**Hand-over after the clinic visit**

The clinic treats people who can still open their right hand but can't close it firmly. They want a soft, tendon-driven exoskeleton glove that closes all five digits, for daily tasks at home. We expect 50 a year.

**Wearer**
- The hand is 190 mm long from wrist crease to fingertip. The arm is 550 mm from wrist to shoulder and about 100 mm across above the elbow.
- Wrist, forearm and elbow must stay free, and the grasp mustn't bend the wrist.

**Performance**
- Hold a 300 g object, with 4 N at each fingertip.
- Close within 4 s around odd shapes. One stiff finger mustn't stop the others.
- Run four hours on a charge, with one grasp a minute and the object held half the time.

**Safety**
- No tendon may pull with more than 100 N, whatever fails.
- Movement stops when the wearer lets go of the control.
- The other hand can free the grasp with the power off.

**Size and mass**
- 550 g in all, with at most 60 g on the hand.
- Nothing on the fingers stands more than 5 mm off the cloth.
- Whatever isn't on the hand is worn on the same arm, within 230 x 135 x 55 mm, straps round the arm and any link to the hand apart.

**Surroundings**
- Indoor use, with lint and crumbs. The hand part gets washed, so a carer must be able to take it off the rest with small tools.
- People lean on door frames: 200 N on a palm-sized area mustn't press on a battery.

**Maker**
A small medical-device workshop with machining, laser cutting, several kinds of 3D printing, sewing and electronics benches, and outside suppliers for moulding, casting, springs, sheet metal and textiles.

---

## What a fingertip asks of the motor

A 300 g object weighs 2.94 N. Held between thumb and fingers at a friction of 0.4, it needs 2.94 / (2 x 0.4) = 3.7 N on each side, so 4 N a fingertip is the right target.

In a grasp the index tip lies about 58 mm from its knuckle, and the tendon passes the knuckle at about 16 mm. That takes 4 x 58 / 16 = 14.5 N in the tendon at the finger.

Much of the pull is lost on the way. A finger's tendon turns through about 295° in PTFE (friction 0.06) and 370 to 490° on smooth nylon and metal (0.10). By e^-(friction x angle), 31 to 39% arrives. So each tendon needs 14.5 / 0.31 = 47 N at the drive, and I take 50 N.

A finger takes in up to 44 mm of tendon, and slack and give take about 6 mm more. I allow 60 mm of stroke.

## Where the weight goes, and how one motor serves five digits

| Choice | Option | Verdict |
|---|---|---|
| Place of the drive | Back of the hand | The servo alone is 82 g, over the 60 g limit |
| | Forearm | 3.5 N at 400 mm from the shoulder: 1.4 N m with the arm held out |
| | **Upper arm** | 3.5 N at 125 mm: 0.4 N m |
| Sharing the pull | All tendons on one drum | A caught finger could take all 250 N |
| | Five motors | Five drivers and five force limits, for digits that only ever close together |
| | **One cord through a block and tackle** | Each tendon gets twice the cord's pull wherever the other digits stand |
| Reaction in the palm | Hard plate | Can't fold with the knuckles and the ball of the thumb |
| | **Cloth that doesn't stretch** | Folds, and ties the fittings back to the wrist |

## The tackle and its servo

One 0.6 mm cord runs round a sheave in each of five plungers and round four sheaves between them. Both its ends wind onto one spool. They leave the lanes 9 mm apart in height, so the drums' winding radii differ by 9 mm: 5.3 and 14.3 mm. Mean plunger travel is (5.3 + 14.3) / 10 = 1.96 mm a radian.

- **Torque:** 250 N x 1.96 mm = 0.49 N m. The servo holds 0.54 N m without a pause, which leaves a tenth for the sheaves. The current limit is set there.
- **Speed:** 50 mm / 1.96 mm = 25.5 rad, or 3.5 s at 70 rpm.
- **Bearings:** each drum pulls with about 26 N. The servo's horn carries one end of the spool and a plain seat in the housing carries the other.

One of the four sheaves rides on a sprung dancer, which keeps the tendons taut. A Hall switch senses it, so the servo pays out only as fast as the wearer opens the hand. The drive needs no zero position.

## When the current limit fails

At stall the servo gives 2.7 / 0.54 = 5 times the pull, or 250 N a tendon. So each tendon hangs from its plunger by a loop of aramid thread, tied to part at 80 N.

For a release without power, the heads of the hub's screws drive the spool. They stand 2 mm high. Pulled out 3 mm by its knob, the spool runs free.

## Tubes that push back

The tendons' pull returns as compression in their tubes. With all five links at their limit the trunk carries 400 N. In plain 3.5 x 1.5 nylon tube that is 400 / 7.85 mm² = 51 MPa, and the nylon yields at 40. So the trunk and the palm tube are cable housing with a steel coil and PTFE liner. The seven branches carry one or two tendons each and can be clear PA6 tube, 3 x 1.5: two links at their limit make 160 / 5.3 mm² = 30 MPa, and bending adds about 4.

In the four junctions, arcs of 12.4 mm radius lead from tube to tube without an edge. Each tendon is one length, doubled, so no knot has to pass a bore. Because the tendons cross the wrist inside the trunk, their pull doesn't bend it. The trunk slides through two collars and has 45 mm to spare in a loop over the arm.

## Slim fingers

Eyelets further off the finger would give more lever, but the limit is 5 mm. Eyelets 4 mm across, set close to the knit, stand 3.9 mm off it. Each band is two hoops that meet at the eyelets and part over the back of the finger. A thimble in each fingertip holds the loop of the doubled tendon.

## Pieces and processes

Fifty a year doesn't justify moulds, and the fittings need curved inner passages. Powder printing suits both, if loose powder can get out and the tendon bores are polished.

| Pieces | Material | Process |
|---|---|---|
| Hand, cuff, 14 digit sleeves | fabric: knit, 0.5 mm | heat-set on formers, sewn |
| Palm backing, wrist band and tab, palm strap | fabric, 1 mm | heat-set, sewn |
| 9 bands, 5 thimbles, 4 junctions, 5 ferrules, 2 collars | PA12 | powder printed; bands, junctions and ferrules polished |
| 7 branch tubes | PA6 | cut and set to shape |
| Housing, lid, hatch, deck, plungers, dancer | PA12 | powder printed; pin holes reamed |
| Drive hub / spool / trunk nipple | aluminium 6061-T6 / acetal / brass C360 | turned |
| Dancer spring | spring steel | coiled |
| Arm pad, battery cushions | foam | cut from sheet |
| 2 arm straps, battery pad | fabric: hook-and-loop | cut to length |
| Controller board | FR4 | two layers |

Bought: servo, 11.1 V 1.2 Ah battery, cable housing, nine V-groove bearings, pins, screws, inserts, switches and connectors. All wires stay in the pack.

## Sewing, threading, washing

1. Sew strap, wrist band and backing into the hand, then add tab and cuff.
2. Sew in each digit with its thimble, and slip its bands on.
3. Bond the tube tree and lash it through the cloth.
4. Lace the tendons to the thimbles, thread them through bands, tree and nipple, bond the nipple to the trunk, and tie the tendons to their links with the hand flat.
5. Build the pack: fixed sheaves, plungers, deck with dancer, winch, battery, board, lid, arm pad and straps.
6. Drop the trunk's nipple into the pack's nose, fit the five clevis screws through the links, and close the hatch.

For washing, two hatch screws and five clevis screws come out. The lid stays shut.

## Against the brief

The changes called for below aren't in the model yet: it still has the nylon bores, open vents and a plain side wall.

| Target | Verdict |
|---|---|
| 190 mm right hand | Met; the formers are made to it: 105 mm from crease to middle knuckle + 87.5 mm to the tip - 2.4 mm of knit and thimble = 190 mm |
| 300 g, 4 N a fingertip | To be tested when new, missed when worn. Calculated 4 to 5 N when new; worn or dirty bores (friction 0.15) give 3 to 4 N, a shortfall. Before release the nylon bores must give way to ones that stay slick enough for 14.5 / 50 = 29% of the pull to arrive when worn or dirty. At 0.15 only 265° of a finger's turns may stay bare, so up to 225° more must run as slick as PTFE (0.06). Which forks, tubes and eyelets to line, and with what, has to be worked out and tried with dirt. A bent elbow may add 90° in the trunk and cost 9%, 4.3 N becoming 3.9 N, so the lining must make up for that too |
| Close within 4 s | To be tested. 3.5 s at no-load speed; about 4.4 s if full pull lasted all the way |
| Odd shapes, one stiff finger | Met; the tackle shares the pull, and each plunger has 60 mm of its own |
| Four hours | To be tested. 13.3 Wh / 3 W mean = 4.4 h, a thin margin that a tenth less capacity uses up, so an ageing battery must be replaced by then; holding alone takes 0.4 A x 11.1 V for half the time, or 2.2 W |
| 100 N a tendon | Met at 80 N, if each lot of links is pull-tested |
| Stops when let go | To be tested. The buttons are inputs to the controller, which is to run the motor only while one is pressed; a separate stop switch cuts the power |
| Release without power | Met in function; the pull under load, about 30 N, is to be tested |
| 550 g; 60 g on the hand | Estimated 410 to 460 g, with 35 g on the hand. To be weighed |
| 5 mm off the cloth | Met by the bands, at 3.9 mm; to be tested for the tendons, which stand further off where they cross a bent joint |
| 230 x 135 x 55 mm | Met: 203 x 120 x 50 mm, with nipple, strap bars, pulled knob, button guards and pad. It lies 298 to 501 mm up the 550 mm arm |
| Wrist, forearm, elbow free | The grasp doesn't bend the wrist; the trunk's loop over a fully bent elbow, with wrist and forearm turned, is to be tested |
| Washable hand part | It comes off with seven screws; repeated washing is to be tested |
| Lint and crumbs | Not shown. Seven vents, 2.5 mm wide, stand open beside the servo and need a mesh; the tackle is to be tried with lint |
| 200 N lean | Missed at the side wall, to be tested at the lid. Lid ribs land on pillars and runners on the servo, with 10 mm between ribs and battery. Foam cushions that reached the battery would press on it when the lid sags, so the two are 10 mm thick and stop 5.5 mm short of it. Half the push on the middle of one rib bends it by 100 x 38.5³ / (48 x 1500 x 86) = 0.9 mm; the gap at the pillar and the skin between the ribs add about 0.3 mm each, 1.5 mm in all. The side wall, 1.5 mm thick, is only 0.5 mm off the battery. The push on a strip of it 80 mm wide, held at the floor and propped at the lid, bends it by about 200 x 34.5³ / (185 x 1500 x 22.5) = 1.3 mm, onto the battery, so the wall must be stiffened or moved further off. Whether the hook-and-loop pad holds the battery in a drop, or the cushions catch it short of the ribs, is to be tested too |

These weak spots remain:
- The friction figures are unmeasured, and grip depends on them. They must be measured before release.
- The lid is least supported behind the buttons, where a hard push may mark it. It clears the spool by 1.2 mm there; whether 200 N closes that gap is still to be calculated, and a rib added if so.
- The fitter sets each tendon's length by hand.
- Each sleeve is lapped and stitched at the bands, which adds seams to every finger.

design.py (build123d, millimetres) builds the pieces and their assembly, and ends with product, the parts list, where each made piece names the folder of its shop programs. Part 1 of 3:

FILE: design.py
"""A soft right-hand glove whose five digits are closed by tendons from one servo in an arm pack."""

import math
from bisect import bisect
from functools import cache
from itertools import accumulate
from typing import NamedTuple

from build123d import *


BASE = (Align.CENTER, Align.CENTER, Align.MIN)
CORNER = (Align.MIN, Align.MIN, Align.MIN)

# ---------------------------------------------------------------- Sizes of the glove
# They count from the middle of the wrist, 12 behind its crease: fingers toward -x, palm toward -y, thumb up.
WRIST_HEIGHT = 60.2
CLOTH = 0.5  # thin stretch knit
LAP_GAP = 0.05  # between two layers of a lapped seam
SEAM = 3  # least length of the lap at a finger's root
SLEEVE_LAP, SLEEVE_NECK = 8, (8, 3)  # a sleeve runs so far into the next, and is drawn in by one thickness between these distances before its band
FOURCHETTE = 4.5  # the knit bridges the clefts between the fingers by this much
HAND_LEAN = 30  # the knuckle line against the wrist
PALM_LENGTH = 100  # wrist to the seam at the finger roots
WRIST_LAP, WRIST_HEM = 22, -32  # the hand runs this far into the cuff, where its lower corner is cut off
THUMB_SEAM_ROLL, THUMB_SEAM = 35, 75  # the seam round the inserted thumb; the digits are set apart from the hand and sewn in

# The back of the hand and all depths are those of a medium hand
# Thumb-side edge (x, z), little-finger edge (x, z), palm side, back, fullness, hollow of the palm, share of the finger roots.
PALM_ROWS = [
    (44, 31, 44, -34, 23, 23, 2.2, 0, 0),
    (5, 32.5, 5, -34, 23, 23, 2.2, 0, 0),
    (2, 35, 1, -34.5, 24.5, 24, 2.2, 0, 0),
    (-2, 38, -5, -35, 26, 25, 2.2, 0, 0),  # the knit rucks up ahead of the cuff
    (-8, 35.5, -11, -32.5, 24.5, 23, 2.2, 0, 0),
    (-14, 33, -17, -32, 22.5, 21, 2.3, 0, 0),
    (-34, 32, -31, -34.5, 24, 19, 2.8, 1, 0),
    (-59, 35, -45, -40, 23, 17, 3, 3, 0),
    (-83, 37, -57, -44.5, 19.5, 15.5, 3, 3, 0.03),
    (-100, 34.5, -67, -48.5, 17.5, 15, 2.9, 1.5, 0.2),
    (-113, 31.6, -75, -51.5, 15.5, 14, 2.8, 0, 0.6),
]
# x, top, bottom, half depth.
CUFF_ROWS = [(4, 34, -35, 24.4), (12, 33.5, -35.2, 24.8), (22, 33, -36.5, 26.5), (32, 33, -39.3, 29.5), (41, 32.5, -40.3, 31.5)]


class Digit(NamedTuple):
    root: tuple  # fingers: y, place along the knuckle line, radius
    knuckle: float  # from the root seam to the first axis
    spread: float
    roll: float
    lengths: tuple  # from axis to axis, and to the tip
    bends: tuple  # the joints' angles as it stands
    bands: tuple  # bores
    setbacks: tuple  # a band lies this far before the next joint, so that the tendon keeps its lever there
    tip: float  # radius of its thimble


DIGITS = {
    "index": Digit((0, 75.5, 11.5), 3, -11, -15, (37.5, 26.5, 15), (22, 17, 2), (22, 20), (12, 10), 8.5),
    "middle": Digit((1, 52, 11.5), 5, -8, -8, (42, 27.5, 18), (14, 27, 2), (22, 20), (12, 11), 9.5),
    "ring": Digit((0, 28.5, 11), 8, -11, -4, (36, 26.5, 16), (46, 23, 2), (22, 18), (12, 10), 8.5),
    "little": Digit((-4, 6.5, 10), 9, -10, -5, (26.5, 24, 15), (79, 4, 10), (20, 16), (11, 9), 7.5),
    "thumb": Digit((-79, -16, 47), 0, -42, 0, (43, 30), (22, 4), (23,), (10,), 9.5),
}
FINGERS = ["index", "middle", "ring", "little"]
FINGER_LAP, FINGER_TAPER, LAP_LEAN = 26, 5, {"index": 9.5, "middle": 4.5, "ring": 2, "little": 0.5}  # inside the hand the fingers' formers run back and draw together
THUMB_ROLL = 30  # the thumb curls across the palm
BULGE = 0.8  # of the knit between two bands
# Ball of the thumb: middle (x, y, z), half height, half depth.
THUMB_ROWS = [(-3, 0, 13, 17, 15), (-20, -2.5, 16, 22.5, 20), (-39, -6, 22, 22.5, 20), (-59, -10.5, 33.5, 20.5, 17)]
THUMB_KNUCKLE = (17, 14.3)
THUMB_WEB, THUMB_WEB_RADIUS = (-78.5, -7.5, 30.5), 12  # the fold of knit between thumb and index finger
THUMB_LAP, THUMB_SKIRT = 57, 18  # the thumb's sleeve reaches so far back from its band and so far down, inside the hand

# Finger bands: two hoops that meet on the palm side, at the eyelets. They are sintered in springy nylon.
HOOP_WALL, HOOP_WIDTH, HOOP_SPLAY, HOOP_GAP = 1.5, 1.9, 8, 0.4
HOOP_PALM_WALL, EYELET_BRIDGE = 2.5, 2.6  # where the tendon bends them most, the hoops deepen toward the palm, and are one bar between the eyelets
EYELET, EYELET_PITCH, EYELET_LENGTH = 4, 6, 4.2
EYELET_BORE, EYELET_MOUTH = 1.2, 2.4  # the bore flares to both ends in one arc, so that the tendon runs over no edge
# Thimbles inside the fingertips, with bores of 13.4, 15.4 and 17.4. The finger seats in the dome, where 25 N make 0.11 to 0.18 MPa, and the rounded rim bears nothing.
# The tendon is laced through both flanks and lies in a groove over the nail, so that it pulls through the dome's centre and draws the thimble on
ANCHOR_WALL, ANCHOR_CROWN, ANCHOR_SKIRTS, ANCHOR_RIM = 0.8, 1, (6, 2), 0.3  # the crown is so much thicker; skirt over the nail, and over the pad
ANCHOR_PULL, ANCHOR_PITCH, ANCHOR_HOLE = 50, 3, 1  # the first is the tendon's mean angle to the end phalanx
ANCHOR_GROOVE, ANCHOR_GROOVE_DEPTH, ANCHOR_RUNOUT = 0.8, 0.55, 0.1  # the groove is deepest over the nail, and clears the flanks by the last
# The tubes push the ferrules toward the fingers, and the tendons lift them. A backing of cloth that doesn't stretch ties them back to the wrist band, and the palm strap holds them down.
# All three are soft, and fold with the knuckles and the ball of the thumb. Only the trunk crosses the wrist, with the tendons in it, so the wrist is not bent
WEBBING, BACKING = 1, 1
LINING = CLOTH + LAP_GAP  # depth of the webbing under the outside
UNDER_LINING = LINING + WEBBING + LAP_GAP  # and of the backing
BACKING_REACH, BACKING_ACROSS, BACKING_SIDE = (15, 85), (0, 80), -5  # from the wrist and along the knuckle line; y of its side edges
WRIST_BAND, WRIST_BAND_END, WRIST_TAB_END = (-38, -13), 14, 5  # from x to x; y of its open ends, and of the tab's
PALM_STRAP_AT, PALM_STRAP, PALM_STRAP_LEAN = 78, 25, 27  # its middle from the wrist, and its width; it leans, to lie under the ferrules and behind the knuckles

# The tube tree. Fittings lie on the knit at (x, z, heading toward the wrist, share of the knit's slope that their tubes let them follow).
# The branches are clear nylon tube, which one or two tendons load to 13 or 23 MPa with its bending; it yields at 40.
# Trunk and palm tube bear four or five tendons, and are of cable housing: a clear jacket over a stainless coil, at 80 MPa in the grasp, and a PTFE liner. Its ends are ground square
TUBE, TRUNK, TUBE_BORE = 3, 3.5, 1.5
GLUE_GAP, SOCKET_DEPTH = 0.1, 4
TRUNK_SOCKET, COLLAR_BORE = TRUNK + GLUE_GAP, TRUNK + 0.3  # the trunk slides in its collars as the wrist bends
FITTING, LASHING = 6.2, 0.8  # outside, and the width of a groove for the thread
JUNCTION_LEG, JUNCTION_FORK, JUNCTION_GROOVES = 8.5, 40, (4.4, 6.6)
JUNCTION_LEGS, FORK_RUN = (0, 180 - JUNCTION_FORK, 180 + JUNCTION_FORK), JUNCTION_LEG - SOCKET_DEPTH
FORK_RADIUS = FORK_RUN / math.tan(math.radians(JUNCTION_FORK / 2))  # one arc leads from the end of a tube to the end of the next
FERRULE_LENGTH, FERRULE_GROOVES, FERRULE_MOUTH = 6.5, (-1.1, 1.1), 4.6
COLLAR_SIZES = {"wrist": (14, 6.2), "cuff": (7, 5.5)}  # length, outside
WRIST_COLLAR_GROOVES, CUFF_COLLAR_BEAD = (-4, -1.5, 1), 2.2
COLLARS = {"wrist": (1, 12, -2, 0.2), "cuff": (22.5, 10.5, -7, 0.4)}
JUNCTIONS = {"heel": (-24.5, 13.5, -6, 0.1), "palm": (-43.5, 3, 24, 1), "upper": (-90.5, 11, 7, 1), "lower": (-74, -23, 27, 1)}
FERRULES = {"index": (-118, 20.5, -6, 1), "middle": (-106.5, -1.5, 30, 1), "ring": (-93.5, -20.5, -2, 1), "little": (-84, -39.5, 48, 0.7), "thumb": (-75, 37, -3, 1)}
# Each branch: the junction that it leaves, and by which leg (1: the thumb's side).
BRANCHES = {"thumb": ("heel", 1), "palm": ("heel", -1), "upper": ("palm", 1), "lower": ("palm", -1), "index": ("upper", 1), "middle": ("upper", -1), "ring": ("lower", 1), "little": ("lower", -1)}
TRUNK_SAG = ((85, -42, 6.5), (1, -0.18, 0.02))  # its lowest point over the forearm, and its way there
TRUNK_RISE = ((158, -56, 15), (0.94, -0.1, 0.25))
TRUNK_LOOP = ((232, -10, 54), (0.6, 0.8, 0.05))  # its highest point: it loops over the arm, with 45 to spare for wrist and forearm
# A tendon is one length of UHMWPE braid that breaks at 200 N, doubled: both legs run from the thimble to the pack, so that no splice or knot passes a bore.
TENDON, DRIVE_CORD, WEAK_LINK, THREAD, WIRE = 0.3, 0.6, 0.2, 0.5, 1.3

# ---------------------------------------------------------------- Sizes of the arm pack
# It lies on the outside of the upper arm. x runs up the arm from the tip of its nose, y across from the middle lane, z away from the arm.
PACK_AT = (305, 52, 21)
PACK_FRONT, PACK_LENGTH, PACK_LEFT, PACK_RIGHT, PACK_HEIGHT, PACK_CORNER, WALL = 48.5, 195.5, -30, 66.5, 36, 4, 1.5
PACK_MIDDLE, PACK_WIDTH = (PACK_LEFT + PACK_RIGHT) / 2, PACK_RIGHT - PACK_LEFT
PLAY, SLIDE = 0.4, 0.25  # round what drops into a printed pocket, and round what slides in one
BOSS, BOSS_DEPTH, INSERT, INSERT_LENGTH, M3_CLEAR = 8, 10, 4, 4, 3.4
LID_SCREWS = [(x, y) for x in (PACK_FRONT + PACK_CORNER, PACK_LENGTH - PACK_CORNER) for y in (PACK_LEFT + PACK_CORNER, PACK_RIGHT - PACK_CORNER)]
LID_LIP, SWITCH_PANEL, GUARD, GUARD_HEIGHT = 2, 4, 15, 7
# The lid's ribs land on three pillars between board and battery, and its runners on the servo's case, so that a push on it goes into the housing. Two soft cushions hang between the ribs and stop short of the battery, so that a lid that sags doesn't press on it.
LID_RIBS, LID_RIB, LID_RIB_DEPTH, LID_RUNNERS, LID_REAR_RIB = (75, 101.5, 126), 3, 5.5, (32, 52), 160
PILLAR_Y, PILLAR, PILLAR_GAP = 26.5, (3, 5), 0.3
CUSHION, CUSHION_CORNER, CUSHIONS_AT = (16, 14, 10), 2, [(88, 55), (114, 55)]
VENTS, VENT, VENT_LENGTH, VENT_PITCH = 7, 2.5, 18, 5.5

# One cord runs in turn round a sheave in each of five plungers and round four more between them, and both its ends are wound in.
# So each tendon gets twice the cord's pull wherever the other digits stand, and a digit that meets the object early takes no more than its fifth.
STROKE, GRASP_TRAVEL = 60, 50  # a plunger's travel, and their mean travel in the full grasp
PITCH, LANE, LANE_Z, LANE_TOP, SLIT, RAIL = 9, 7.7, 9, 15.5, 4.5, 1.2  # the cord runs in the slits over and under a lane
LANES = {name: PITCH * k for k, name in enumerate(("thumb", "index", "middle", "ring", "little"), -2)}
TRACK = 2 * PITCH + LANE / 2
HOME, SILL, SILL_DROP, COMB_X = 41.5, 15, 0.6, 30  # at home the plungers rest against a sill, which lies so far under the tendons
PLUNGER_LENGTH, PLUNGER_WIDTH, PLUNGER_HEIGHT, KEEL, KEEL_DEPTH, SHEAVE_AT = 28, LANE - 2 * SLIDE, 5.2, 4, 2, 21
# A tendon's weak link lies in the plunger's clevis, round the plain shank of a screw that shuts it (ISO 2342).
CLEVIS, CLEVIS_DEPTH, CLEVIS_AT, LINK_LENGTH = 2 * SILL_DROP, 6, 3.5, 12
CLEVIS_SCREW, CLEVIS_PITCH, CLEVIS_SCREW_LENGTH, CLEVIS_THREAD, CLEVIS_TIP = 2, 0.4, 8, 3.5, -4.3
SHEAVE, SHEAVE_WIDTH, SHEAVE_RACE, SHEAVE_GROOVE, SHEAVE_PAD = 10, 3, 5.2, 0.95, 0.25  # V-groove ball bearing; a pad on each side meets its inner ring only
SHEAVE_ROOM = SHEAVE_WIDTH / 2 + 0.1
PIN, PIN_HOLE, PLUNGER_PIN, COMB_PIN, IDLER_PIN = 3, 2.95, 6, 14, 16  # ISO 2338 pins, pressed into reamed holes; the last three are lengths
SEAT_X = HOME + PLUNGER_LENGTH + STROKE  # the shelf that stops the plungers and carries the sheaves between them
SHELF, SHELF_LENGTH, IDLER_X = PITCH - 2 * (SHEAVE_ROOM + SHEAVE_PAD), 13.5, SEAT_X + 8
COMB = [(COMB_X, y - math.copysign((PIN + TENDON) / 2, y)) for y in LANES.values() if y]  # pins that turn the tendons into their lanes
# The second of these sheaves rides on a dancer, which a spring draws back with 0.7 to 1.2 N. Through the cord that keeps all five tendons taut, and nothing pushes a plunger home.
# The servo pays out only while the cord holds the dancer forward, its magnet under the Hall switch: as fast as the wearer opens, and until the last plunger is home. It needs no zero.
DANCER_TRAVEL, DANCER_Y, DANCER_SHEAVE = 10, -PITCH / 2, 1
IDLERS = [(IDLER_X + DANCER_TRAVEL * (k == DANCER_SHEAVE), PITCH * (k - 1.5), LANE_Z - (-1) ** k * PITCH / 2) for k in range(4)]  # under and over the shelf in turn
FIXED_IDLERS = [at for k, at in enumerate(IDLERS) if k != DANCER_SHEAVE]
DANCER_THICK, DANCER_HEAD, DANCER_TAIL, DANCER_LIFT, DANCER_SLOT = 2.4, 8, 4, 0.15, PIN + PLAY
DANCER_LEG = (SHEAVE / 2 + PLAY, SHEAVE / 2 + PLAY + 3)  # from the pin; it fences the cord in, and holds the spring's hook
MAGNET, MAGNET_HEIGHT, MAGNET_BOSS, MAGNET_BOSS_HEIGHT, HALL_X = 3, 2, 6, 3.2, 54  # either pole up, it gives the Hall switch 30 mT; that needs 7, and changes over 4 to 5 from the front stop
SPRING, SPRING_WIRE, SPRING_COILS, SPRING_FREE, SPRING_FITTED, SPRING_Z, SPRING_EYE = 3.8, 0.3, 40, 19, 34, 10, 1.2
SPRING_X = IDLER_X + DANCER_TRAVEL + DANCER_LEG[1]

# The spool's sizes count along its axis from the middle lane, away from the servo. Its drums wind the cord's upper and lower end.
SHAFT, DRUM_WIDTH, FLANGE_THICK, KNOB, KNOB_THICK, KNOB_NECK = 10, 5, 1.5, 22, 4, 6
SMALL_WIND = (SHAFT + DRIVE_CORD) / 2
LARGE_WIND = SMALL_WIND + PITCH
LARGE_DRUM, LARGE_FLANGE, SMALL_FLANGE = 2 * LARGE_WIND - DRIVE_CORD, 32, 16
DRUM_AT, DRUM_ENDS = 2 * PITCH, (2 * PITCH - DRUM_WIDTH / 2, 2 * PITCH + DRUM_WIDTH / 2)
SPOOL_X, SPOOL_Z = 175, LANE_Z + PITCH / 2 + SMALL_WIND
SPOOL_END = KNOB_NECK + KNOB_THICK - PACK_LEFT
MM_A_DEGREE = math.radians(SMALL_WIND + LARGE_WIND) / (2 * len(LANES))
HORN_FACE, HORN, HORN_THICK, HORN_CIRCLE, HORN_BOSS, HORN_HUB = -27, 20.5, 2, 16, 8, 12  # the XM430's horn: eight M2 on a 16 circle
HORN_THREADS = [(HORN_CIRCLE / 2 * math.cos(t), HORN_CIRCLE / 2 * math.sin(t)) for t in map(math.radians, range(0, 360, 45))]
HORN_HOLES = HORN_THREADS[1::2]
HUB_THICK, PILOT_DEPTH, POST, POST_LENGTH, RING_GROOVE, RING_GROOVE_WIDTH, RING_AT = 4, 2.6, 5.9, 9, 4.5, 1.5, 6
HUB_FACE = HORN_FACE + HUB_THICK
# Turned pieces are given by corners of (diameter, z).
HUB_PROFILE = [(POST - 1, HUB_FACE + POST_LENGTH), (POST, HUB_FACE + POST_LENGTH - 0.8), (POST, HUB_FACE), (HORN, HUB_FACE), (HORN, HORN_FACE)]
# The heads of the hub's screws drive the spool. Pulled out by its knob, it runs free and lets all digits go; pushed in, it drives again.
RELEASE, SPOOL_BORE, SPOOL_BORE_DEPTH, DOG_HOLE, DOG_DEPTH, CORD_HOLE = 3, 6, 11, 4.2, 2.6, 1
SPOOL_GROOVES = [(LARGE_DRUM, -DRUM_ENDS[1], -DRUM_ENDS[0]), (SHAFT, FLANGE_THICK - DRUM_ENDS[0], DRUM_ENDS[0] - FLANGE_THICK), (SMALL_FLANGE, DRUM_ENDS[0] - FLANGE_THICK, DRUM_ENDS[1] + FLANGE_THICK),
                 (SHAFT, *DRUM_ENDS), (SHAFT, DRUM_ENDS[1] + FLANGE_THICK, SPOOL_END - KNOB_THICK), (KNOB, SPOOL_END - KNOB_THICK, SPOOL_END)]  # diameter, from, to
SPOOL_CROSS_HOLES = (DRUM_ENDS[0] + CORD_HOLE, HUB_FACE + SPOOL_BORE_DEPTH - CORD_HOLE)  # one takes the cord, and one vents the bore
JOURNAL_SEAT, JOURNAL_FACE = SHAFT + 0.3, -DRUM_ENDS[1] - FLANGE_THICK - RELEASE
SERVO_WIDTH, SERVO_LENGTH, SERVO_DEPTH, SERVO_AXIS, SERVO_FACE, SERVO_THREAD = 28.5, 46.5, 34, 11.25, HORN_FACE - HORN_THICK, 3
SERVO_SCREWS = [(x, SERVO_FACE - SERVO_DEPTH / 2 + z) for x in (-4, -28) for z in (-6, 6)]  # its side holes: M2.5 at 24 x 12
SERVO_HOLES = [(SPOOL_X + x, -z) for x, z in SERVO_SCREWS]
SERVO_FRONT, PAD_TOP, SERVO_GRIP = SPOOL_X + SERVO_AXIS - SERVO_LENGTH, SPOOL_Z - SERVO_WIDTH / 2, 2.5  # the last: floor under the screws' heads

# The nose: the nipple drops into a slot in its tip, and under its hatch each tendon has a lane of its own.
NOSE_TIP, NOSE_TAPER, NOSE_WALL, HATCH_SCREWS = 30, 26, 4, [(5.5, -10.5), (5.5, 10.5)]
NIPPLE, NIPPLE_HEAD, NIPPLE_NECK, NIPPLE_FLANGE, NIPPLE_END, NIPPLE_SOCKET = 11, 7.5, 7, 9, 6, 6
NIPPLE_BORE, NIPPLE_THROAT, NIPPLE_THROAT_DEPTH, NIPPLE_BELL = 2.2, 4, 5.5, 2  # the tendons pass the bore without touching it
NIPPLE_SLOT, NIPPLE_GROOVE = NIPPLE_NECK + 0.3, NOSE_WALL + 0.3
NIPPLE_PROFILE = [(NIPPLE_FLANGE - 0.4, NIPPLE_END), (NIPPLE_FLANGE, NIPPLE_END - 0.2), (NIPPLE_FLANGE, 0), (NIPPLE, 0), (NIPPLE, -NIPPLE_HEAD)]

DECK_THICK, STANDOFF, DECK_END = 1.4, 5, SEAT_X + SHELF_LENGTH + 1.5
DANCER_Z = LANE_TOP + DECK_THICK + DANCER_LIFT
DECK_SCREWS = [(x, y) for x in (64, 120) for y in (-25.5, 25.5)]
BOARD_X, BOARD_LENGTH, BOARD_WIDTH, BOARD_THICK, BOARD_CORNER = 86.5, 72, 42, 1.6, 2
BOARD_HOLES = [(x, y) for x in (-32, 32) for y in (-17, 17)]
BOARD_POSTS = [(BOARD_X + x, y) for x, y in BOARD_HOLES]
BOARD_TOP = LANE_TOP + STANDOFF + BOARD_THICK
# On the board, whose x runs toward the nose. The Hall switch ends the opening, and the current limit ends the closing.
LAMP_AT, HALL_AT, LIGHT_PIPE = (0, 15), (BOARD_X - HALL_X, 0), 12.7
# Side-entry JST sockets at the board's edges, no two alike: (x, y, turn) of the mouth, series, ways, pitch, width, depth, height.
SOCKET_ROW = 1 - BOARD_WIDTH / 2
SOCKETS = {"Stop": ((-21, SOCKET_ROW, 0), "EH", 2, 2.5, 7.5, 6, 4), "Battery": ((-7.75, SOCKET_ROW, 0), "XH", 3, 2.5, 9.9, 7, 6), "Button": ((4, SOCKET_ROW, 0), "PH", 4, 2, 9.9, 6, 4.8),
           "Servo": ((19, SOCKET_ROW, 0), "EH", 3, 2.5, 10, 6, 4), "Charge": ((1 - BOARD_LENGTH / 2, -7.5, -90), "PH", 2, 2, 5.9, 6, 4.8)}
SOCKET_LEGS = {"EH": 6.7, "XH": 7.6, "PH": 6.25}  # from the mouth
PLUG_GRIP = 0.02  # a plug's ribs bear on both sides
BATTERY_TAPE, TAPE_SIZE, TAPE_CORNER = 2, (50, 20), 2
BATTERY_AT, BATTERY_SIZE = (57.5, 30.5, WALL + BATTERY_TAPE), (76, 34, 17)
BATTERY_TOP = BATTERY_AT[2] + BATTERY_SIZE[2]
ROCKER_AT, BUTTONS_AT, JACK_AT = (147, 16), [(147, -1.5), (147, -19)], (131, 24)  # all their lugs lie away from the battery; the jack's x and z
SERVO_PORT, SERVO_PLUG = (43, 8), (10, 4)  # y, and z over the axis; width and height
STRAP_AT, STRAP_WIDTH, STRAP_THICK, STRAP_TAILS = (70, 152), 25, 1.5, (24, 44)  # hook-and-loop webbing
BAR, BAR_OUT, CHEEK, ARM_PAD, PAD_HOLE = 5, 6, 3, 5, 6
BOX_MIDDLE, BOX_LENGTH = (PACK_FRONT + PACK_LENGTH) / 2, PACK_LENGTH - PACK_FRONT
PAD_HOLES = [(x - BOX_MIDDLE, y - PACK_MIDDLE) for x, y in SERVO_HOLES]
STRAP_RADIUS = PACK_WIDTH / 2 + BAR_OUT + BAR / 2
ARM_DEPTH = PACK_AT[1] - 5
STRAP_LEG = ARM_DEPTH + BAR / 2 + 1.5

WRIST = Pos(0, 0, WRIST_HEIGHT)
PACK = Plane(PACK_AT, x_dir=(1, 0, 0), z_dir=(0, 1, 0)).location
KNUCKLES = Rot(0, -HAND_LEAN, 0)
HAND = Plane(KNUCKLES * Rot(THUMB_SEAM_ROLL, 0, 0))
ROUND_PALM = KNUCKLES * Pos(-PALM_STRAP_AT, 0, 0) * Rot(0, 0, -PALM_STRAP_LEAN)


# ---------------------------------------------------------------- The skin
def blend(rows, at):
    """The row at that value of the first column, on curves that pass through the given rows and never overshoot them."""
    k = min(max(bisect([r[0] for r in rows], at) - 1, 0), len(rows) - 2)
    rate = lambda i, c: (rows[i + 1][c] - rows[i][c]) / (rows[i + 1][0] - rows[i][0])

    def slope(i, c):
        p, q = rate(max(i - 1, 0), c), rate(min(i, len(rows) - 2), c)
        return 2 * p * q / (p + q) if p * q > 0 else 0

    h = rows[k + 1][0] - rows[k][0]
    t = (at - rows[k][0]) / h
    return [(1 + 2 * t) * (1 - t) ** 2 * rows[k][c] + t * t * (3 - 2 * t) * rows[k + 1][c] + h * t * (1 - t) * ((1 - t) * slope(k, c) - t * slope(k + 1, c)) for c in range(1, len(rows[0]))]


def steps(start, end, about):
    count = round((end - start) / about)
    return [start + (end - start) * k / count for k in range(count + 1)]


def oval(plane, half_x, half_y, fullness=2.0):
    """A closed section on a plane: an ellipse, or fuller."""
    swell = lambda v: math.copysign(abs(v) ** (2 / fullness), v)
    turns = [2 * math.pi * k / 12 for k in range(12)]
    points = [plane.from_local_coords((half_x * swell(round(math.cos(t), 9)), half_y * swell(round(math.sin(t), 9)))) for t in turns]
    return Face(Wire([Edge.make_spline(points, periodic=True, parameters=list(range(13)))]))


@cache
def finger_roots():
    """The outline round the four finger roots, as (place along the knuckle line, y, side), from the little finger over the back to the index and home over the palm."""
    lobes = [(y, w, r + CLOTH + LAP_GAP) for y, w, r in (DIGITS[name].root for name in reversed(FINGERS))]
    sides = {}
    for side in (1, -1):
        sides[side] = []
        for k, (y, w, r) in enumerate(lobes):
            angles = [-68, -45, -22] if k == 0 else [-56, -40, -20]
            angles += [0] + ([22, 45, 68] if k == len(lobes) - 1 else [20, 40, 56])
            sides[side] += [(w + r * math.sin(math.radians(a)), y + side * r * math.cos(math.radians(a)), side) for a in angles]
            if k < len(lobes) - 1:
                y2, w2, r2 = lobes[k + 1]
                reach = ((w2 - w) ** 2 + r * r - r2 * r2) / (2 * (w2 - w))
                sides[side].append((w + reach, (y + y2) / 2 + side * (math.sqrt(r * r - reach * reach) + FOURCHETTE), side))
    (y0, w0, r0), (y1, w1, r1) = lobes[0], lobes[-1]
    return [(w0 - r0, y0, 0), *sides[1], (w1 + r1, y1, 0), *reversed(sides[-1])]


def palm_sections(inset):
    """Sections of the hand from inside the cuff to just past the finger roots, that far under the outside of the knit."""
    roots = finger_roots()
    low, high = min(p[0] for p in roots), max(p[0] for p in roots)
    edge = lambda reach, w: (KNUCKLES * Pos(-reach, 0, w)).position
    rows = PALM_ROWS + [(edge(u, high).X, edge(u, high).Z, edge(u, low).X, edge(u, low).Z, 13, 13, 3, 0, 1) for u in (PALM_LENGTH - 1, PALM_LENGTH + 4)]
    rows = [(-(r[0] + r[2]) / 2, *r) for r in rows]
    knots = [0, *accumulate(math.dist(a[:2], b[:2]) for a, b in zip(roots, roots[1:] + roots[:1]))]
    sections = []
    for at in steps(rows[0][0], rows[-1][0], 3.5):
        x1, z1, x0, z0, front, back, fullness, hollow, share = blend(rows, at)
        bottom, across = Vector(x0, 0, z0), Vector(x1 - x0, 0, z1 - z0)
        outline = []
        for w, y, side in roots:
            f = (w - low) / (high - low)
            depth = back if side > 0 else front - hollow * math.exp(-(((f - 0.5) / 0.22) ** 2))
            plain = side * depth * max(1 - abs(2 * f - 1) ** fullness, 0) ** (1 / fullness)
            outline.append(bottom + across * f + Vector(0, plain + (y - plain) * share, 0))
        normal = across.cross(Vector(0, 1, 0)).normalized()
        inward = [(outline[(k + 1) % len(outline)] - outline[k - 1]).cross(normal).normalized() for k in range(len(outline))]
        way = inset * math.copysign(1, inward[0].dot(across))
        points = [HAND.to_local_coords(p + n * way) for p, n in zip(outline, inward)]
        sections.append(Face(Wire([Edge.make_spline(points, periodic=True, parameters=knots)])))
    return sections


@cache
def phalanges(name):
    """A frame at each joint of a digit, and one at its tip: -x runs to the tip, -y is the palm side, z the joint's axis."""
    d = DIGITS[name]
    if name == "thumb":
        frame = Pos(*d.root) * KNUCKLES * Rot(0, -d.spread, 0) * Rot(0, 0, d.bends[0]) * Rot(THUMB_ROLL, 0, 0) * Rot(0, 0, -d.bends[0])
    else:
        frame = KNUCKLES * Pos(-PALM_LENGTH - d.knuckle, *d.root[:2]) * Rot(0, -d.spread, 0) * Rot(d.roll, 0, 0)
    frames = []
    for length, bend in zip(d.lengths, d.bends):
        frames.append(frame * Rot(0, 0, bend))
        frame = frames[-1] * Pos(-length, 0, 0)
    return frames + [frame]


def band_frame(name, k):
    return phalanges(name)[k + 1] * Rot(0, 0, -DIGITS[name].bends[k + 1]) * Pos(DIGITS[name].setbacks[k], 0, 0)


def rounded_path(corners, reaches):
    """Straights from corner to corner, joined by arcs that begin that far before each inner corner."""
    edges, start = [], corners[0]
    for before, corner, after, reach in zip(corners, corners[1:], corners[2:], reaches):
        way_in, way_out = (corner - before).normalized(), (after - corner).normalized()
        if (corner - start).length > reach + 0.001:
            edges.append(Edge.make_line(start, corner - way_in * reach))
        edges.append(Edge.make_tangent_arc(corner - way_in * reach, way_in, corner + way_out * reach))
        start = corner + way_out * reach
    return Wire(edges + [Edge.make_line(start, corners[-1])])


def distance_along(line, point):
    return line.param_at_point(line.closest_points(point)[0]) * line.length


@cache
def digit_line(name):
    """A digit's middle line, and rows of (distance along it, half width, half depth) up to the dome of the tip."""
    d, joints = DIGITS[name], [f.position for f in phalanges(name)]
    if name == "thumb":
        line = rounded_path([Vector(r[:3]) for r in THUMB_ROWS] + joints, (8, 9, 10, 12, 4))
        marks = [(Vector(r[:3]), *r[3:]) for r in THUMB_ROWS] + [(joints[0], *THUMB_KNUCKLE)]
    else:
        y, w, r = d.root
        root = lambda back, lean=0: (KNUCKLES * Pos(-PALM_LENGTH + back, y, w - lean)).position
        start = root(FINGER_LAP, LAP_LEAN[name])
        line = rounded_path([start, root(SEAM + 1)] + joints, (SEAM, d.knuckle, 6, 4))
        marks = [(start, r - FINGER_TAPER, r - FINGER_TAPER), (root(1), r, r), (root(-1), r, r)]
    rows = [(distance_along(line, p), a, b) for p, a, b in marks]
    for k, bore in enumerate(d.bands):
        at, r = distance_along(line, band_frame(name, k).position), bore / 2 - LAP_GAP
        if name != "thumb":
            swell = (rows[-1][1] + r) / 2 + BULGE * math.cos(math.radians(d.bends[k]))
            rows.append((at - 12, swell, swell))
        rows += [(at - 5, r, r), (at + 5, r, r)]
    if name == "thumb":
        rows.append((at + 11, r + BULGE / 2, r + BULGE / 2))
    tip = d.tip + LINING
    return line, rows + [(line.length - tip - ANCHOR_SKIRTS[0], tip, tip), (line.length - tip, tip, tip)]


def digit_sections(name, inset, frame, k=None):
    """Sections of a digit from its root to its tip, that far under the outside of the knit, in the coordinates of a frame. From band k on, they lie one layer deeper."""
    line, rows = digit_line(name)
    band = math.inf if k is None else distance_along(line, band_frame(name, k).position)
    neck = [(0, inset), (SLEEVE_NECK[0] - SLEEVE_NECK[1], inset + LINING)]
    depth = lambda at: blend(neck, min(max(at - band + SLEEVE_NECK[0], 0), neck[1][0]))[0]
    dome = rows[-1][0]
    tip = rows[-1][1] - depth(dome)
    sizes = [(at, *(half - depth(at) for half in blend(rows, at))) for at in steps(0, dome, 2.5)]
    sizes += [(dome + tip * math.sin(t), tip * math.cos(t), tip * math.cos(t)) for t in map(math.radians, (15, 30, 45, 60, 75))]
    side = Vector(0, 0, -1) if name == "thumb" else Plane(phalanges(name)[0]).z_dir
    sections = []
    for at, half_width, half_depth in sizes:
        way = line.tangent_at(at / line.length)
        plane = Plane(line.position_at(at / line.length), x_dir=side - way * side.dot(way), z_dir=way)
        sections.append(oval(Plane(frame.location.inverse() * plane.location), half_width, half_depth))
    return sections


@cache
def seam_frame(name):
    """The seams under a digit's bands are parallel: z runs square to them, toward the tip."""
    bands = [Plane(band_frame(name, k)) for k in range(len(DIGITS[name].bands))]
    way = -sum((b.x_dir for b in bands), Vector()).normalized()
    side = Vector(0, 0, -1) if name == "thumb" else bands[0].z_dir
    return Plane(bands[0].origin, x_dir=side - way * side.dot(way), z_dir=way)


@cache
def digit_form(name, k, inset):
    """A digit as a solid, for the sleeve over its joint k: its outside, or with an inset of one thickness the form that its knit is set on."""
    with BuildPart() as form:
        loft(digit_sections(name, inset, seam_frame(name), k if k < len(DIGITS[name].bands) else None))
    return form.part


@cache
def palm_form(inset):
    with BuildPart() as form:
        loft(palm_sections(inset))
    return form.part


@cache
def hand_form(inset):
    """Palm, ball of the thumb and the web between them as one solid. The thumb's sleeve lies inside it."""
    with BuildPart() as form:
        add(palm_form(inset))
        loft(digit_sections("thumb", inset - CLOTH - LAP_GAP, HAND)[:-15])
        with Locations(HAND.to_local_coords(Vector(THUMB_WEB))):
            Sphere(THUMB_WEB_RADIUS - inset, rotation=(0, 30, 0))
    return form.part


@cache
def cuff_form(inset, past=0):
    with BuildPart() as form:
        rows = CUFF_ROWS
        places = steps(rows[0][0] - past, rows[-1][0] + past, 4)
        sizes = [blend(rows, min(max(x, rows[0][0]), rows[-1][0])) for x in places]
        loft([oval(Plane((x, 0, (top + bottom) / 2), x_dir=(0, 0, -1), z_dir=(1, 0, 0)), (top - bottom) / 2 - inset, depth - inset, 2.2) for x, (top, bottom, depth) in zip(places, sizes)])
    return form.part


def keep(low, high):
    """Trims the part being built to the box between two corners."""
    with Locations(low):
        Box(*(b - a for a, b in zip(low, high)), align=CORNER, mode=Mode.INTERSECT)


# ---------------------------------------------------------------- Cloth pieces
def make_hand():
    """Palm, back and ball of the thumb in one seamless knit."""
    with BuildPart() as hand:
        add(hand_form(0))
        keep((-PALM_LENGTH, -100, WRIST_HEM), (WRIST_LAP, 100, THUMB_SEAM))
        add(hand_form(CLOTH), mode=Mode.SUBTRACT)
    return hand.part


def make_cuff():
    """Plain knit. Its hem is left out"""
    with BuildPart() as cuff:
        add(cuff_form(0, 2))
        add(cuff_form(CLOTH, 4), mode=Mode.SUBTRACT)
        keep((CUFF_ROWS[0][0], -100, -100), (CUFF_ROWS[-1][0], 100, 100))
    return cuff.part


def make_sleeve(name, k):
    """The knit over a digit's joint k. The first is lapped inside the hand, the last is closed."""
    # A digit's knit is set in one length for each joint that it bends at. Each runs into the next, and the lap is stitched round on a former;
    # the band is slipped over the finished digit and sewn to the double layer
    frame = seam_frame(name)
    seams = [frame.to_local_coords(band_frame(name, i).position).Z for i in range(len(DIGITS[name].bands))] + [100]
    if k:
        low, high = (-100, -100, seams[k - 1]), (100, 100, seams[k] + SLEEVE_LAP)
    elif name == "thumb":
        low, high = (-100, -100, -THUMB_LAP), (THUMB_SKIRT, 100, seams[0] + SLEEVE_LAP)
    else:
        y, w, r = DIGITS[name].root
        rim = [frame.to_local_coords((KNUCKLES * Pos(SEAM - PALM_LENGTH, y + side * (r - CLOTH / 2), w)).position) for side in (1, -1)]
        low, high = (-100, min(p.Y for p in rim), min(p.Z for p in rim) - 2), (100, 100, seams[0] + SLEEVE_LAP)
    with BuildPart() as sleeve:
        add(digit_form(name, k, 0))
        keep(low, high)
        add(digit_form(name, k, CLOTH), mode=Mode.SUBTRACT)
    return sleeve.part


# ---------------------------------------------------------------- What is sewn to the cloth
def make_band(bore):
    """z runs along the finger, -y is the palm side."""
    r = bore / 2
    with BuildPart() as band:
        for side in (1, -1):
            hoop = Plane(Pos(0, -r - HOOP_WALL / 2, side * (HOOP_WIDTH + HOOP_GAP) / 2) * Rot(side * HOOP_SPLAY, 0, 0) * Pos(0, r + HOOP_WALL / 2, 0))
            with BuildPart(mode=Mode.PRIVATE) as ring:
                with BuildSketch(hoop):
                    Ellipse(r + HOOP_WALL, r + HOOP_PALM_WALL)
                    split(bisect_by=Plane.XZ)
                    Circle(r + HOOP_WALL)
                    Circle(r - HOOP_WALL, mode=Mode.SUBTRACT)
                extrude(amount=HOOP_WIDTH / 2, both=True)
                fillet(ring.edges().filter_by(hoop), 0.6)
            add(ring.part)
        with Locations((0, -r)):
            Box(EYELET_PITCH, 2 * EYELET_BRIDGE, EYELET_LENGTH)
        eyelets = [(side * EYELET_PITCH / 2, -eyelet_drop(bore)) for side in (1, -1)]
        with Locations(*eyelets):
            Cylinder(EYELET / 2, EYELET_LENGTH)
            add(eyelet_bore(), mode=Mode.SUBTRACT)
        Cylinder(r, 20, mode=Mode.SUBTRACT)
    return band.part


def eyelet_bore():
    end, mouth = EYELET_LENGTH / 2, EYELET_MOUTH / 2
    with BuildPart(mode=Mode.PRIVATE) as hollow:
        with BuildSketch(Plane.XZ):
            with BuildLine():
                ThreePointArc((mouth, -end), (EYELET_BORE / 2, 0), (mouth, end))
                Polyline((mouth, end), (mouth, end + 1), (0, end + 1), (0, -end - 1), (mouth, -end - 1), (mouth, -end))
            make_face()
        revolve(axis=Axis.Z)
    return hollow.part


def eyelet_drop(bore):
    """How far a band's eyelets lie below the bone."""
    return math.sqrt((bore / 2 + EYELET / 2 - 0.2) ** 2 - (EYELET_PITCH / 2) ** 2)


def make_anchor(tip):
    """A thimble under the knit of a fingertip. z runs to the tip from the centre of its dome, -y is the palm side."""
    bore, (long, short) = tip - ANCHOR_WALL, ANCHOR_SKIRTS
    rim = Plane(Pos(0, 0, -(long + short) / 2) * Rot(-math.degrees(math.atan2(long - short, 2 * tip)), 0, 0))
    pull = Rot(-ANCHOR_PULL, 0, 0)
    with BuildPart() as anchor:
        with BuildSketch(Plane.XZ):
            with BuildLine():
                outside, inside = CenterArc((0, 0), tip, 0, 72), CenterArc((0, -ANCHOR_CROWN), bore, 0, 90)
                Polyline(outside @ 1, (0, (outside @ 1).Y), inside @ 1)
                Polyline(outside @ 0, (tip, -long - 1), (bore, -long - 1), inside @ 0)
            make_face()
        revolve(axis=Axis.Z)
        split(bisect_by=rim)
        fillet(anchor.faces().filter_by(rim).edges(), ANCHOR_RIM)
        with Locations(pull * Pos(0, 0, -ANCHOR_GROOVE_DEPTH - ANCHOR_RUNOUT) * Rot(90, 0, 0)):
            with BuildPart(mode=Mode.PRIVATE) as groove:
                Torus(tip + ANCHOR_GROOVE / 2 + ANCHOR_RUNOUT, ANCHOR_GROOVE / 2)
            add(groove.part, mode=Mode.SUBTRACT)
        with Locations(*[pull * Pos(0, 0, side * ANCHOR_PITCH / 2) * Rot(0, 90, 0) for side in (1, -1)]):
            Cylinder(ANCHOR_HOLE / 2, 3 * tip, mode=Mode.SUBTRACT)
        with BuildSketch(Plane.XZ):  # for the stitches that hold it in the knit
            with Locations((0, 2.5 - long)), GridLocations(ANCHOR_PITCH, 0, 2, 1):
                Circle(ANCHOR_HOLE / 2)
        extrude(amount=-tip, mode=Mode.SUBTRACT)
    return anchor.part


def backing_form(inset):
    """The hand's form, with z along the knuckle line."""
    return KNUCKLES.inverse() * HAND.location * hand_form(inset)


def make_backing():
    """Synthetic suede under the palm's knit, sewn to wrist band and palm strap. It pads the hand under the fittings, whose lashings go through it"""
    with BuildPart() as backing:
        add(backing_form(UNDER_LINING))
        keep((-BACKING_REACH[1], -100, BACKING_ACROSS[0]), (-BACKING_REACH[0], BACKING_SIDE, BACKING_ACROSS[1]))
        add(backing_form(UNDER_LINING + BACKING), mode=Mode.SUBTRACT)
    return backing.part


def wrist_form(inset):
    """The hand's form, with x along the arm."""
    return HAND.location * hand_form(inset)


def make_wrist_band():
    """Webbing under the knit, round the heel of the hand and the ball of the thumb. It is open at the back, where the knit gives as the hand goes in."""
    with BuildPart() as band:
        add(wrist_form(LINING))
        keep((WRIST_BAND[0], -100, -100), (WRIST_BAND[1], WRIST_BAND_END, 100))
        add(wrist_form(LINING + WEBBING), mode=Mode.SUBTRACT)
    return band.part


def make_wrist_tab():
    """It draws the wrist band shut."""
    with BuildPart() as tab:
        add(wrist_form(-LAP_GAP - WEBBING))
        keep((WRIST_BAND[0], WRIST_TAB_END, -100), (WRIST_BAND[1], 100, 100))
        add(wrist_form(-LAP_GAP), mode=Mode.SUBTRACT)
    return tab.part


def strap_form(inset):
    """The palm's form, with x across the palm strap."""
    return ROUND_PALM.inverse() * HAND.location * palm_form(inset)


def make_palm_strap():
    """A loop of webbing under the knit, from under the fingers' ferrules to behind the knuckles"""
    with BuildPart() as strap:
        add(strap_form(LINING))
        keep((-PALM_STRAP / 2, -100, -100), (PALM_STRAP / 2, 100, 100))
        add(strap_form(LINING + WEBBING), mode=Mode.SUBTRACT)
    return strap.part


# ---------------------------------------------------------------- The tube tree
@cache
def knit_at(x, z):
    """The point of the glove's palm side at that place."""
    if x > CUFF_ROWS[0][0]:
        return min((p for p, _ in cuff_form(0).find_intersection_points(Axis((x, 0, z), (0, 1, 0)))), key=lambda p: p.Y)
    ray = Axis(HAND.to_local_coords(Vector(x, 0, z)), HAND.to_local_coords(Vector(0, 1, 0)))
    return min((HAND.from_local_coords(p) for p, _ in hand_form(0).find_intersection_points(ray)), key=lambda p: p.Y)


@cache
def seat(x, z, heading, follows, length, outside, fork=0):
    """Where a fitting lies on the knit: x points to the wrist, z away from the hand."""
    flat = Plane(Plane.XZ.location * Pos(x, z, 0) * Rot(0, 0, heading))
    under = lambda u, v: knit_at(*(round(c, 2) for c in tuple(flat.from_local_coords((u, v)))[::2]))
    reach = length / 2 - 0.5
    ahead, aside = reach * math.cos(math.radians(fork)), max(reach * math.sin(math.radians(fork)), 1)
    rear, left, right, middle = under(reach, 0), under(-ahead, aside), under(-ahead, -aside), under(0, 0)
    along = rear - (left + right) / 2
    along.Y *= follows
    normal = along.cross(left - right).normalized()
    lift = max((p - middle).dot(normal) for p in (rear, left, right, middle, under(-reach / 2, 0), under(reach / 2, 0))) + outside / 2 - 0.1
    return Plane(middle + Vector(0, lift / normal.Y, 0), x_dir=along, z_dir=normal).location


def junction_seat(name):
    return seat(*JUNCTIONS[name], 2 * JUNCTION_LEG, FITTING, JUNCTION_FORK)


def ferrule_seat(name):
    return seat(*FERRULES[name], FERRULE_LENGTH, FITTING)


def collar_seat(name):
    return seat(*COLLARS[name], *COLLAR_SIZES[name])


def lashed_barrel(plane, start, end, outside, grooves):
    """A barrel along the plane's x, with grooves for the thread that lashes it down."""
    with BuildPart(mode=Mode.PRIVATE) as barrel:
        with BuildSketch(plane) as section:
            with Locations((start, 0)):
                Rectangle(end - start, outside / 2, align=Align.MIN)
            fillet(section.vertices().group_by(Axis.Y)[-1], 0.5)
            with Locations(*[(x, outside / 2) for x in grooves]):
                Circle(LASHING / 2, mode=Mode.SUBTRACT)
        revolve(axis=Axis(plane.origin, plane.x_dir))
    return barrel.part


def passage(plane, *corners):
    """A round hollow along the plane's x, through corners of (x, diameter)."""
    with BuildPart(mode=Mode.PRIVATE) as hollow:
        with BuildSketch(plane):
            Polygon((corners[0][0], 0), (corners[-1][0], 0), *[(x, d / 2) for x, d in reversed(corners)], align=None)
        revolve(axis=Axis(plane.origin, plane.x_dir))
    return hollow.part


def tube_socket(mouth, tube):
    """Corners of a socket for a tube, from its shoulder to its lead-in."""
    shoulder, bore = mouth - SOCKET_DEPTH, tube + GLUE_GAP
    return (shoulder, bore), (mouth - 0.3, bore), (mouth, bore + 0.5)


def fork_passage():
    """Two arcs that part from the floor of the stem's socket, and end on the floors of the legs'."""
    with BuildPart(mode=Mode.PRIVATE) as hollow:
        with BuildSketch(Plane.YZ.offset(FORK_RUN)):
            Circle(TUBE_BORE / 2)
        revolve(axis=Axis((FORK_RUN, FORK_RADIUS, 0), (0, 0, -1)), revolution_arc=JUNCTION_FORK)
        split(bisect_by=Plane.XZ, keep=Keep.BOTTOM)
        mirror(about=Plane.XZ)
    return hollow.part


def make_junction(tubes=(TUBE, TUBE, TUBE)):
    legs = [Plane.XY.rotated((0, 0, angle)) for angle in JUNCTION_LEGS]
    with BuildPart() as junction:
        Sphere(FITTING / 2 + 0.1, rotation=(0, 0, 90))
        for leg in legs:
            add(lashed_barrel(leg, 0, JUNCTION_LEG, FITTING, JUNCTION_GROOVES))
        for leg, tube in zip(legs, tubes):
            add(passage(leg, *tube_socket(JUNCTION_LEG, tube)), mode=Mode.SUBTRACT)
        add(fork_passage(), mode=Mode.SUBTRACT)
    return junction.part


def make_trunk_junction():
    return make_junction((TRUNK, TUBE, TRUNK))


def make_palm_junction():
    return make_junction((TRUNK, TUBE, TUBE))


def make_ferrule():
    end = FERRULE_LENGTH / 2
    with BuildPart() as ferrule:
        add(lashed_barrel(Plane.XY, -end, end, FITTING, FERRULE_GROOVES))
        add(passage(Plane.XY, (-end, TUBE_BORE), (end - SOCKET_DEPTH, TUBE_BORE), *tube_socket(end, TUBE)), mode=Mode.SUBTRACT)
        mouth = ferrule.edges().filter_by(GeomType.CIRCLE).group_by(Axis.X)[0].sort_by(SortBy.RADIUS)[0]
        fillet(mouth, (FERRULE_MOUTH - TUBE_BORE) / 2)  # the tendon turns off the palm over this round
    return ferrule.part


def make_wrist_collar():
    end, outside = COLLAR_SIZES["wrist"][0] / 2, COLLAR_SIZES["wrist"][1]
    with BuildPart() as collar:
        add(lashed_barrel(Plane.XY, -end, end - 1, outside, WRIST_COLLAR_GROOVES))
        add(lashed_barrel(Plane.XY, 2.5, end, outside + 1, ()))
        add(passage(Plane.XY, (-end, COLLAR_BORE + 0.4), (0.3 - end, COLLAR_BORE), (end - 0.3, COLLAR_BORE), (end, COLLAR_BORE + 0.4)), mode=Mode.SUBTRACT)
    return collar.part


def make_cuff_collar():
    end, outside = COLLAR_SIZES["cuff"][0] / 2, COLLAR_SIZES["cuff"][1]
    with BuildPart() as collar:
        add(lashed_barrel(Plane.XY, -end, end, outside, ()))
        for x in (-CUFF_COLLAR_BEAD, CUFF_COLLAR_BEAD):  # the thread lies between two beads
            add(lashed_barrel(Plane.XY, x - 0.7, x + 0.7, outside + 0.7, ()))
        add(passage(Plane.XY, (-end, COLLAR_BORE + 0.4), (0.3 - end, COLLAR_BORE), (end - 0.3, COLLAR_BORE), (end, COLLAR_BORE + 0.4)), mode=Mode.SUBTRACT)
    return collar.part

@cache
def tube_corners(name):
    """Corners of a tube's middle line, the way the cords run to the fingers, and how far before each its bend begins."""
    run = lambda place, start, end: ((place * Pos(start, 0, 0)).position, (place * Pos(end, 0, 0)).position)
    inlet = lambda place, mouth: run(place, mouth, mouth - SOCKET_DEPTH)
    along = lambda through, start, end: (Vector(through[0]) + Vector(through[1]).normalized() * start, Vector(through[0]) + Vector(through[1]).normalized() * end)
    if name == "trunk":
        straights = [run(PACK * Pos(0, 0, LANE_Z), NIPPLE_SOCKET - NIPPLE_HEAD, -NIPPLE_HEAD - 3), *[along(through, 1, -1) for through in (TRUNK_LOOP, TRUNK_RISE, TRUNK_SAG)]]
        straights += [run(collar_seat(c), COLLAR_SIZES[c][0] / 2, -COLLAR_SIZES[c][0] / 2) for c in ("cuff", "wrist")] + [inlet(junction_seat("heel"), JUNCTION_LEG)]
    else:
        junction, leg = BRANCHES[name]
        outlet = run(junction_seat(junction) * Rot(0, 0, 180 - leg * JUNCTION_FORK), JUNCTION_LEG - SOCKET_DEPTH, JUNCTION_LEG)
        straights = [outlet, inlet(junction_seat(name), JUNCTION_LEG) if name in JUNCTIONS else inlet(ferrule_seat(name), FERRULE_LENGTH / 2)]
    corners, reaches = [straights[0][0]], []
    for (a, b), (c, d) in zip(straights, straights[1:]):
        gap, way_out, way_in = c - b, (b - a).normalized(), (d - c).normalized()
        both = way_out + way_in
        reach = gap.dot(gap) / (gap.dot(both) + math.sqrt(gap.dot(both) ** 2 + (4 - both.dot(both)) * gap.dot(gap)))  # two arcs that run into each other
        corners += [b + way_out * reach, c - way_in * reach]
        reaches += [reach, reach]
    return corners + [straights[-1][1]], reaches


@cache
def tube_line(name):
    return rounded_path(*tube_corners(name))


def tube_size(name):
    return TRUNK if name in ("trunk", "palm") else TUBE


def make_tube(name):
    line = tube_line(name)
    with BuildPart() as tube:
        with BuildSketch(Plane(line @ 0, z_dir=line % 0)):
            Circle(tube_size(name) / 2)
            Circle(TUBE_BORE / 2, mode=Mode.SUBTRACT)
        sweep(path=line)
    return tube.part


# ---------------------------------------------------------------- The arm pack
def block(x, y, z, mode=Mode.ADD):
    """A box from and to each pair of values, in the part being built."""
    with Locations((min(x), min(y), min(z))):
        Box(*(abs(b - a) for a, b in (x, y, z)), align=CORNER, mode=mode)


def post(places, d, start, end, mode=Mode.ADD):
    """Upright cylinders from z to z, in the part being built."""
    with Locations(*[(x, y, min(start, end)) for x, y in places]):
        Cylinder(d / 2, abs(end - start), align=BASE, mode=mode)


def pack_outline(z, inset):
    with BuildSketch(Plane.XY.offset(z), mode=Mode.PRIVATE) as outline:
        with Locations((BOX_MIDDLE, PACK_MIDDLE)):
            RectangleRounded(BOX_LENGTH - 2 * inset, PACK_WIDTH - 2 * inset, PACK_CORNER - inset)
    return outline.sketch


def nose_outline(z, start, end, inset=0):
    """From x to x, that far inside its side walls."""
    tip, root = NOSE_TIP / 2 - inset, TRACK + WALL - inset
    half = [(start, tip + (root - tip) * start / NOSE_TAPER), (NOSE_TAPER, root), (end, root)]
    with BuildSketch(Plane.XY.offset(z), mode=Mode.PRIVATE) as outline:
        Polygon(*[(x, -y) for x, y in half], *half[::-1], align=None)
        if not inset:
            fillet(outline.vertices().group_by(Axis.X)[0], 3)
            fillet(outline.vertices().group_by(Axis.X)[-2], 10)
    return outline.sketch


def slot_from_above(plane, at, width):
    """A slot with a round floor about a point of an upright plane."""
    with BuildSketch(plane, mode=Mode.PRIVATE) as slot:
        with Locations((at[0], at[1] + PACK_HEIGHT / 2)):
            SlotCenterToCenter(PACK_HEIGHT, width, rotation=90)
    return slot.sketch


def turned(corners):
    """A body round z through corners of (diameter, z), for the caller to add."""
    with BuildPart(mode=Mode.PRIVATE) as body:
        with BuildSketch(Plane.XZ):
            with BuildLine():
                Polyline(*[(d / 2, z) for d, z in corners], close=True)
            make_face()
        revolve(axis=Axis.Z)
    return body.part


def spring_eye(x, y, z):
    """A cross hole for a hook of the dancer's spring, in the part being built."""
    with Locations(Pos(x, y, z) * Rot(90, 0, 0)):
        Cylinder(SPRING_EYE / 2, 2 * PIN, mode=Mode.SUBTRACT)


def make_housing():
    battery_front, battery_end = BATTERY_AT[0] - PLAY, BATTERY_AT[0] + BATTERY_SIZE[0] + PLAY
    rail_top, idler_places = LANE_Z - PLUNGER_HEIGHT / 2 - SLIDE, [at[:2] for at in FIXED_IDLERS]
    with BuildPart() as housing:
        extrude(pack_outline(0, 0), PACK_HEIGHT)
        extrude(nose_outline(0, 0, PACK_FRONT + 1), LANE_TOP)
        chamfer(housing.edges().group_by(Axis.Z)[0], 0.6)
        # Bars for the straps.
        for x in STRAP_AT:
            for wall, side in ((PACK_LEFT, -1), (PACK_RIGHT, 1)):
                for end in (1, -1):
                    with BuildSketch(Plane.YZ.offset(x + end * (STRAP_WIDTH / 2 + 1 + CHEEK / 2))):
                        with Locations((wall + side * (BAR_OUT - 1) / 2, BAR / 2 + 1.5)):
                            SlotOverall(BAR_OUT + BAR + 2, BAR + 1)
                    extrude(amount=CHEEK / 2, both=True)
                with Locations(Pos(x, wall + side * BAR_OUT, BAR / 2 + 1.5) * Rot(0, 90, 0)):
                    Cylinder(BAR / 2, STRAP_WIDTH + 4)
        extrude(pack_outline(WALL, WALL), PACK_HEIGHT, mode=Mode.SUBTRACT)
        extrude(nose_outline(WALL, NOSE_WALL, PACK_FRONT + WALL, WALL), LANE_TOP - WALL, mode=Mode.SUBTRACT)
        post(LID_SCREWS, BOSS - 0.4, PACK_HEIGHT - BOSS_DEPTH, PACK_HEIGHT)
        post(HATCH_SCREWS, BOSS, WALL, LANE_TOP)
        post(DECK_SCREWS, BOSS, LANE_TOP - BOSS_DEPTH, LANE_TOP)
        # Five lanes from the comb to the shelf, with rails for the plungers behind the sill.
        block((COMB_X + PIN, SEAT_X + 2), (-TRACK - WALL, TRACK + WALL), (WALL, LANE_TOP))
        for y in LANES.values():
            for width, heights in ((SLIT, (WALL, LANE_TOP)), (LANE, (rail_top, LANE_TOP)), (LANE, (WALL, rail_top - RAIL))):
                block((COMB_X + PIN, SEAT_X + 2), (y - width / 2, y + width / 2), heights, Mode.SUBTRACT)
        block((HOME - SILL, HOME), (-TRACK, TRACK), (WALL, LANE_Z - SILL_DROP))
        block((SEAT_X, SEAT_X + SHELF_LENGTH), (-TRACK, TRACK), (LANE_Z - SHELF / 2, LANE_Z + SHELF / 2))
        for side in (1, -1):
            block((SEAT_X, SEAT_X + SHELF_LENGTH), (side * TRACK, side * (TRACK + WALL)), (WALL, LANE_TOP))
        post(idler_places, SHEAVE_RACE, LANE_Z - SHELF / 2 - SHEAVE_PAD, LANE_Z + SHELF / 2 + SHEAVE_PAD)
        post(idler_places, SHEAVE_RACE, WALL, LANE_Z - PITCH / 2 - SHEAVE_ROOM)
        post(idler_places + COMB, PIN_HOLE, 0, LANE_TOP, Mode.SUBTRACT)
        # The dancer's pin bears on the end of a flared slot in the shelf, and its spring hooks into a lug.
        with BuildSketch(Plane.XY.offset(LANE_Z)):
            with Locations((IDLER_X + PLAY / 2, DANCER_Y)):
                Circle(DANCER_SLOT / 2)
                Polygon((0, -DANCER_SLOT / 2), (SHELF_LENGTH / 2, -DANCER_SLOT), (SHELF_LENGTH / 2, DANCER_SLOT), (0, DANCER_SLOT / 2), align=None)
        extrude(amount=SHELF / 2, both=True, mode=Mode.SUBTRACT)
        block((SPRING_X + SPRING_FITTED, PACK_LENGTH - WALL), (DANCER_Y - PIN / 2, DANCER_Y + PIN / 2), (SPRING_Z - PIN, SPRING_Z + PIN))
        spring_eye(SPRING_X + SPRING_FITTED + PIN / 2, DANCER_Y, SPRING_Z)
        # Seats of the servo and of the spool's journal.
        for x in {x for x, _ in SERVO_HOLES}:
            block((x - BOSS / 2, x + BOSS / 2), (-SERVO_FACE, SERVO_DEPTH - SERVO_FACE), (WALL, PAD_TOP))
        block((SPOOL_X - SMALL_FLANGE / 2, SPOOL_X + SMALL_FLANGE / 2), (PACK_LEFT + 1, JOURNAL_FACE), (SPOOL_Z - SMALL_FLANGE / 2, SPOOL_Z + SHAFT / 2))
        extrude(slot_from_above(Plane.XZ.offset(-JOURNAL_FACE), (SPOOL_X, SPOOL_Z), JOURNAL_SEAT), JOURNAL_FACE - PACK_LEFT, mode=Mode.SUBTRACT)
        # Battery bay, and the pillars under the lid's ribs.
        with Locations(*[(x, PILLAR_Y, WALL) for x in LID_RIBS]):
            Box(*PILLAR, PACK_HEIGHT - LID_RIB_DEPTH - PILLAR_GAP - WALL, align=BASE)
        for ends in ((battery_front - WALL, battery_front), (battery_end, battery_end + WALL)):
            block(ends, (BATTERY_AT[1] + 6, PACK_RIGHT - 1), (WALL, 9))
        # Openings.
        extrude(slot_from_above(Plane.YZ, (0, LANE_Z), NIPPLE_SLOT), NOSE_WALL, mode=Mode.SUBTRACT)
        with BuildSketch(Plane.XZ.offset(-PACK_RIGHT)):  # vents beside the servo
            with Locations((SERVO_FRONT + SERVO_LENGTH / 2, SPOOL_Z + 2)), GridLocations(VENT_PITCH, 0, VENTS, 1):
                SlotOverall(VENT_LENGTH, VENT, rotation=90)
        extrude(amount=WALL, mode=Mode.SUBTRACT)
        with BuildSketch(Plane.XZ.offset(-PACK_LEFT)):
            with Locations(JACK_AT):
                Circle(4.15)
        extrude(amount=-WALL, mode=Mode.SUBTRACT)
        for places, top in ((LID_SCREWS, PACK_HEIGHT), (DECK_SCREWS + HATCH_SCREWS, LANE_TOP)):
            post(places, INSERT, top - INSERT_LENGTH, top, Mode.SUBTRACT)
            post(places, M3_CLEAR, top - 6, top, Mode.SUBTRACT)
        post(SERVO_HOLES, 2.9, 0, PAD_TOP, Mode.SUBTRACT)
        post(SERVO_HOLES, 5.4, 0, PAD_TOP - SERVO_GRIP, Mode.SUBTRACT)
    return housing.part
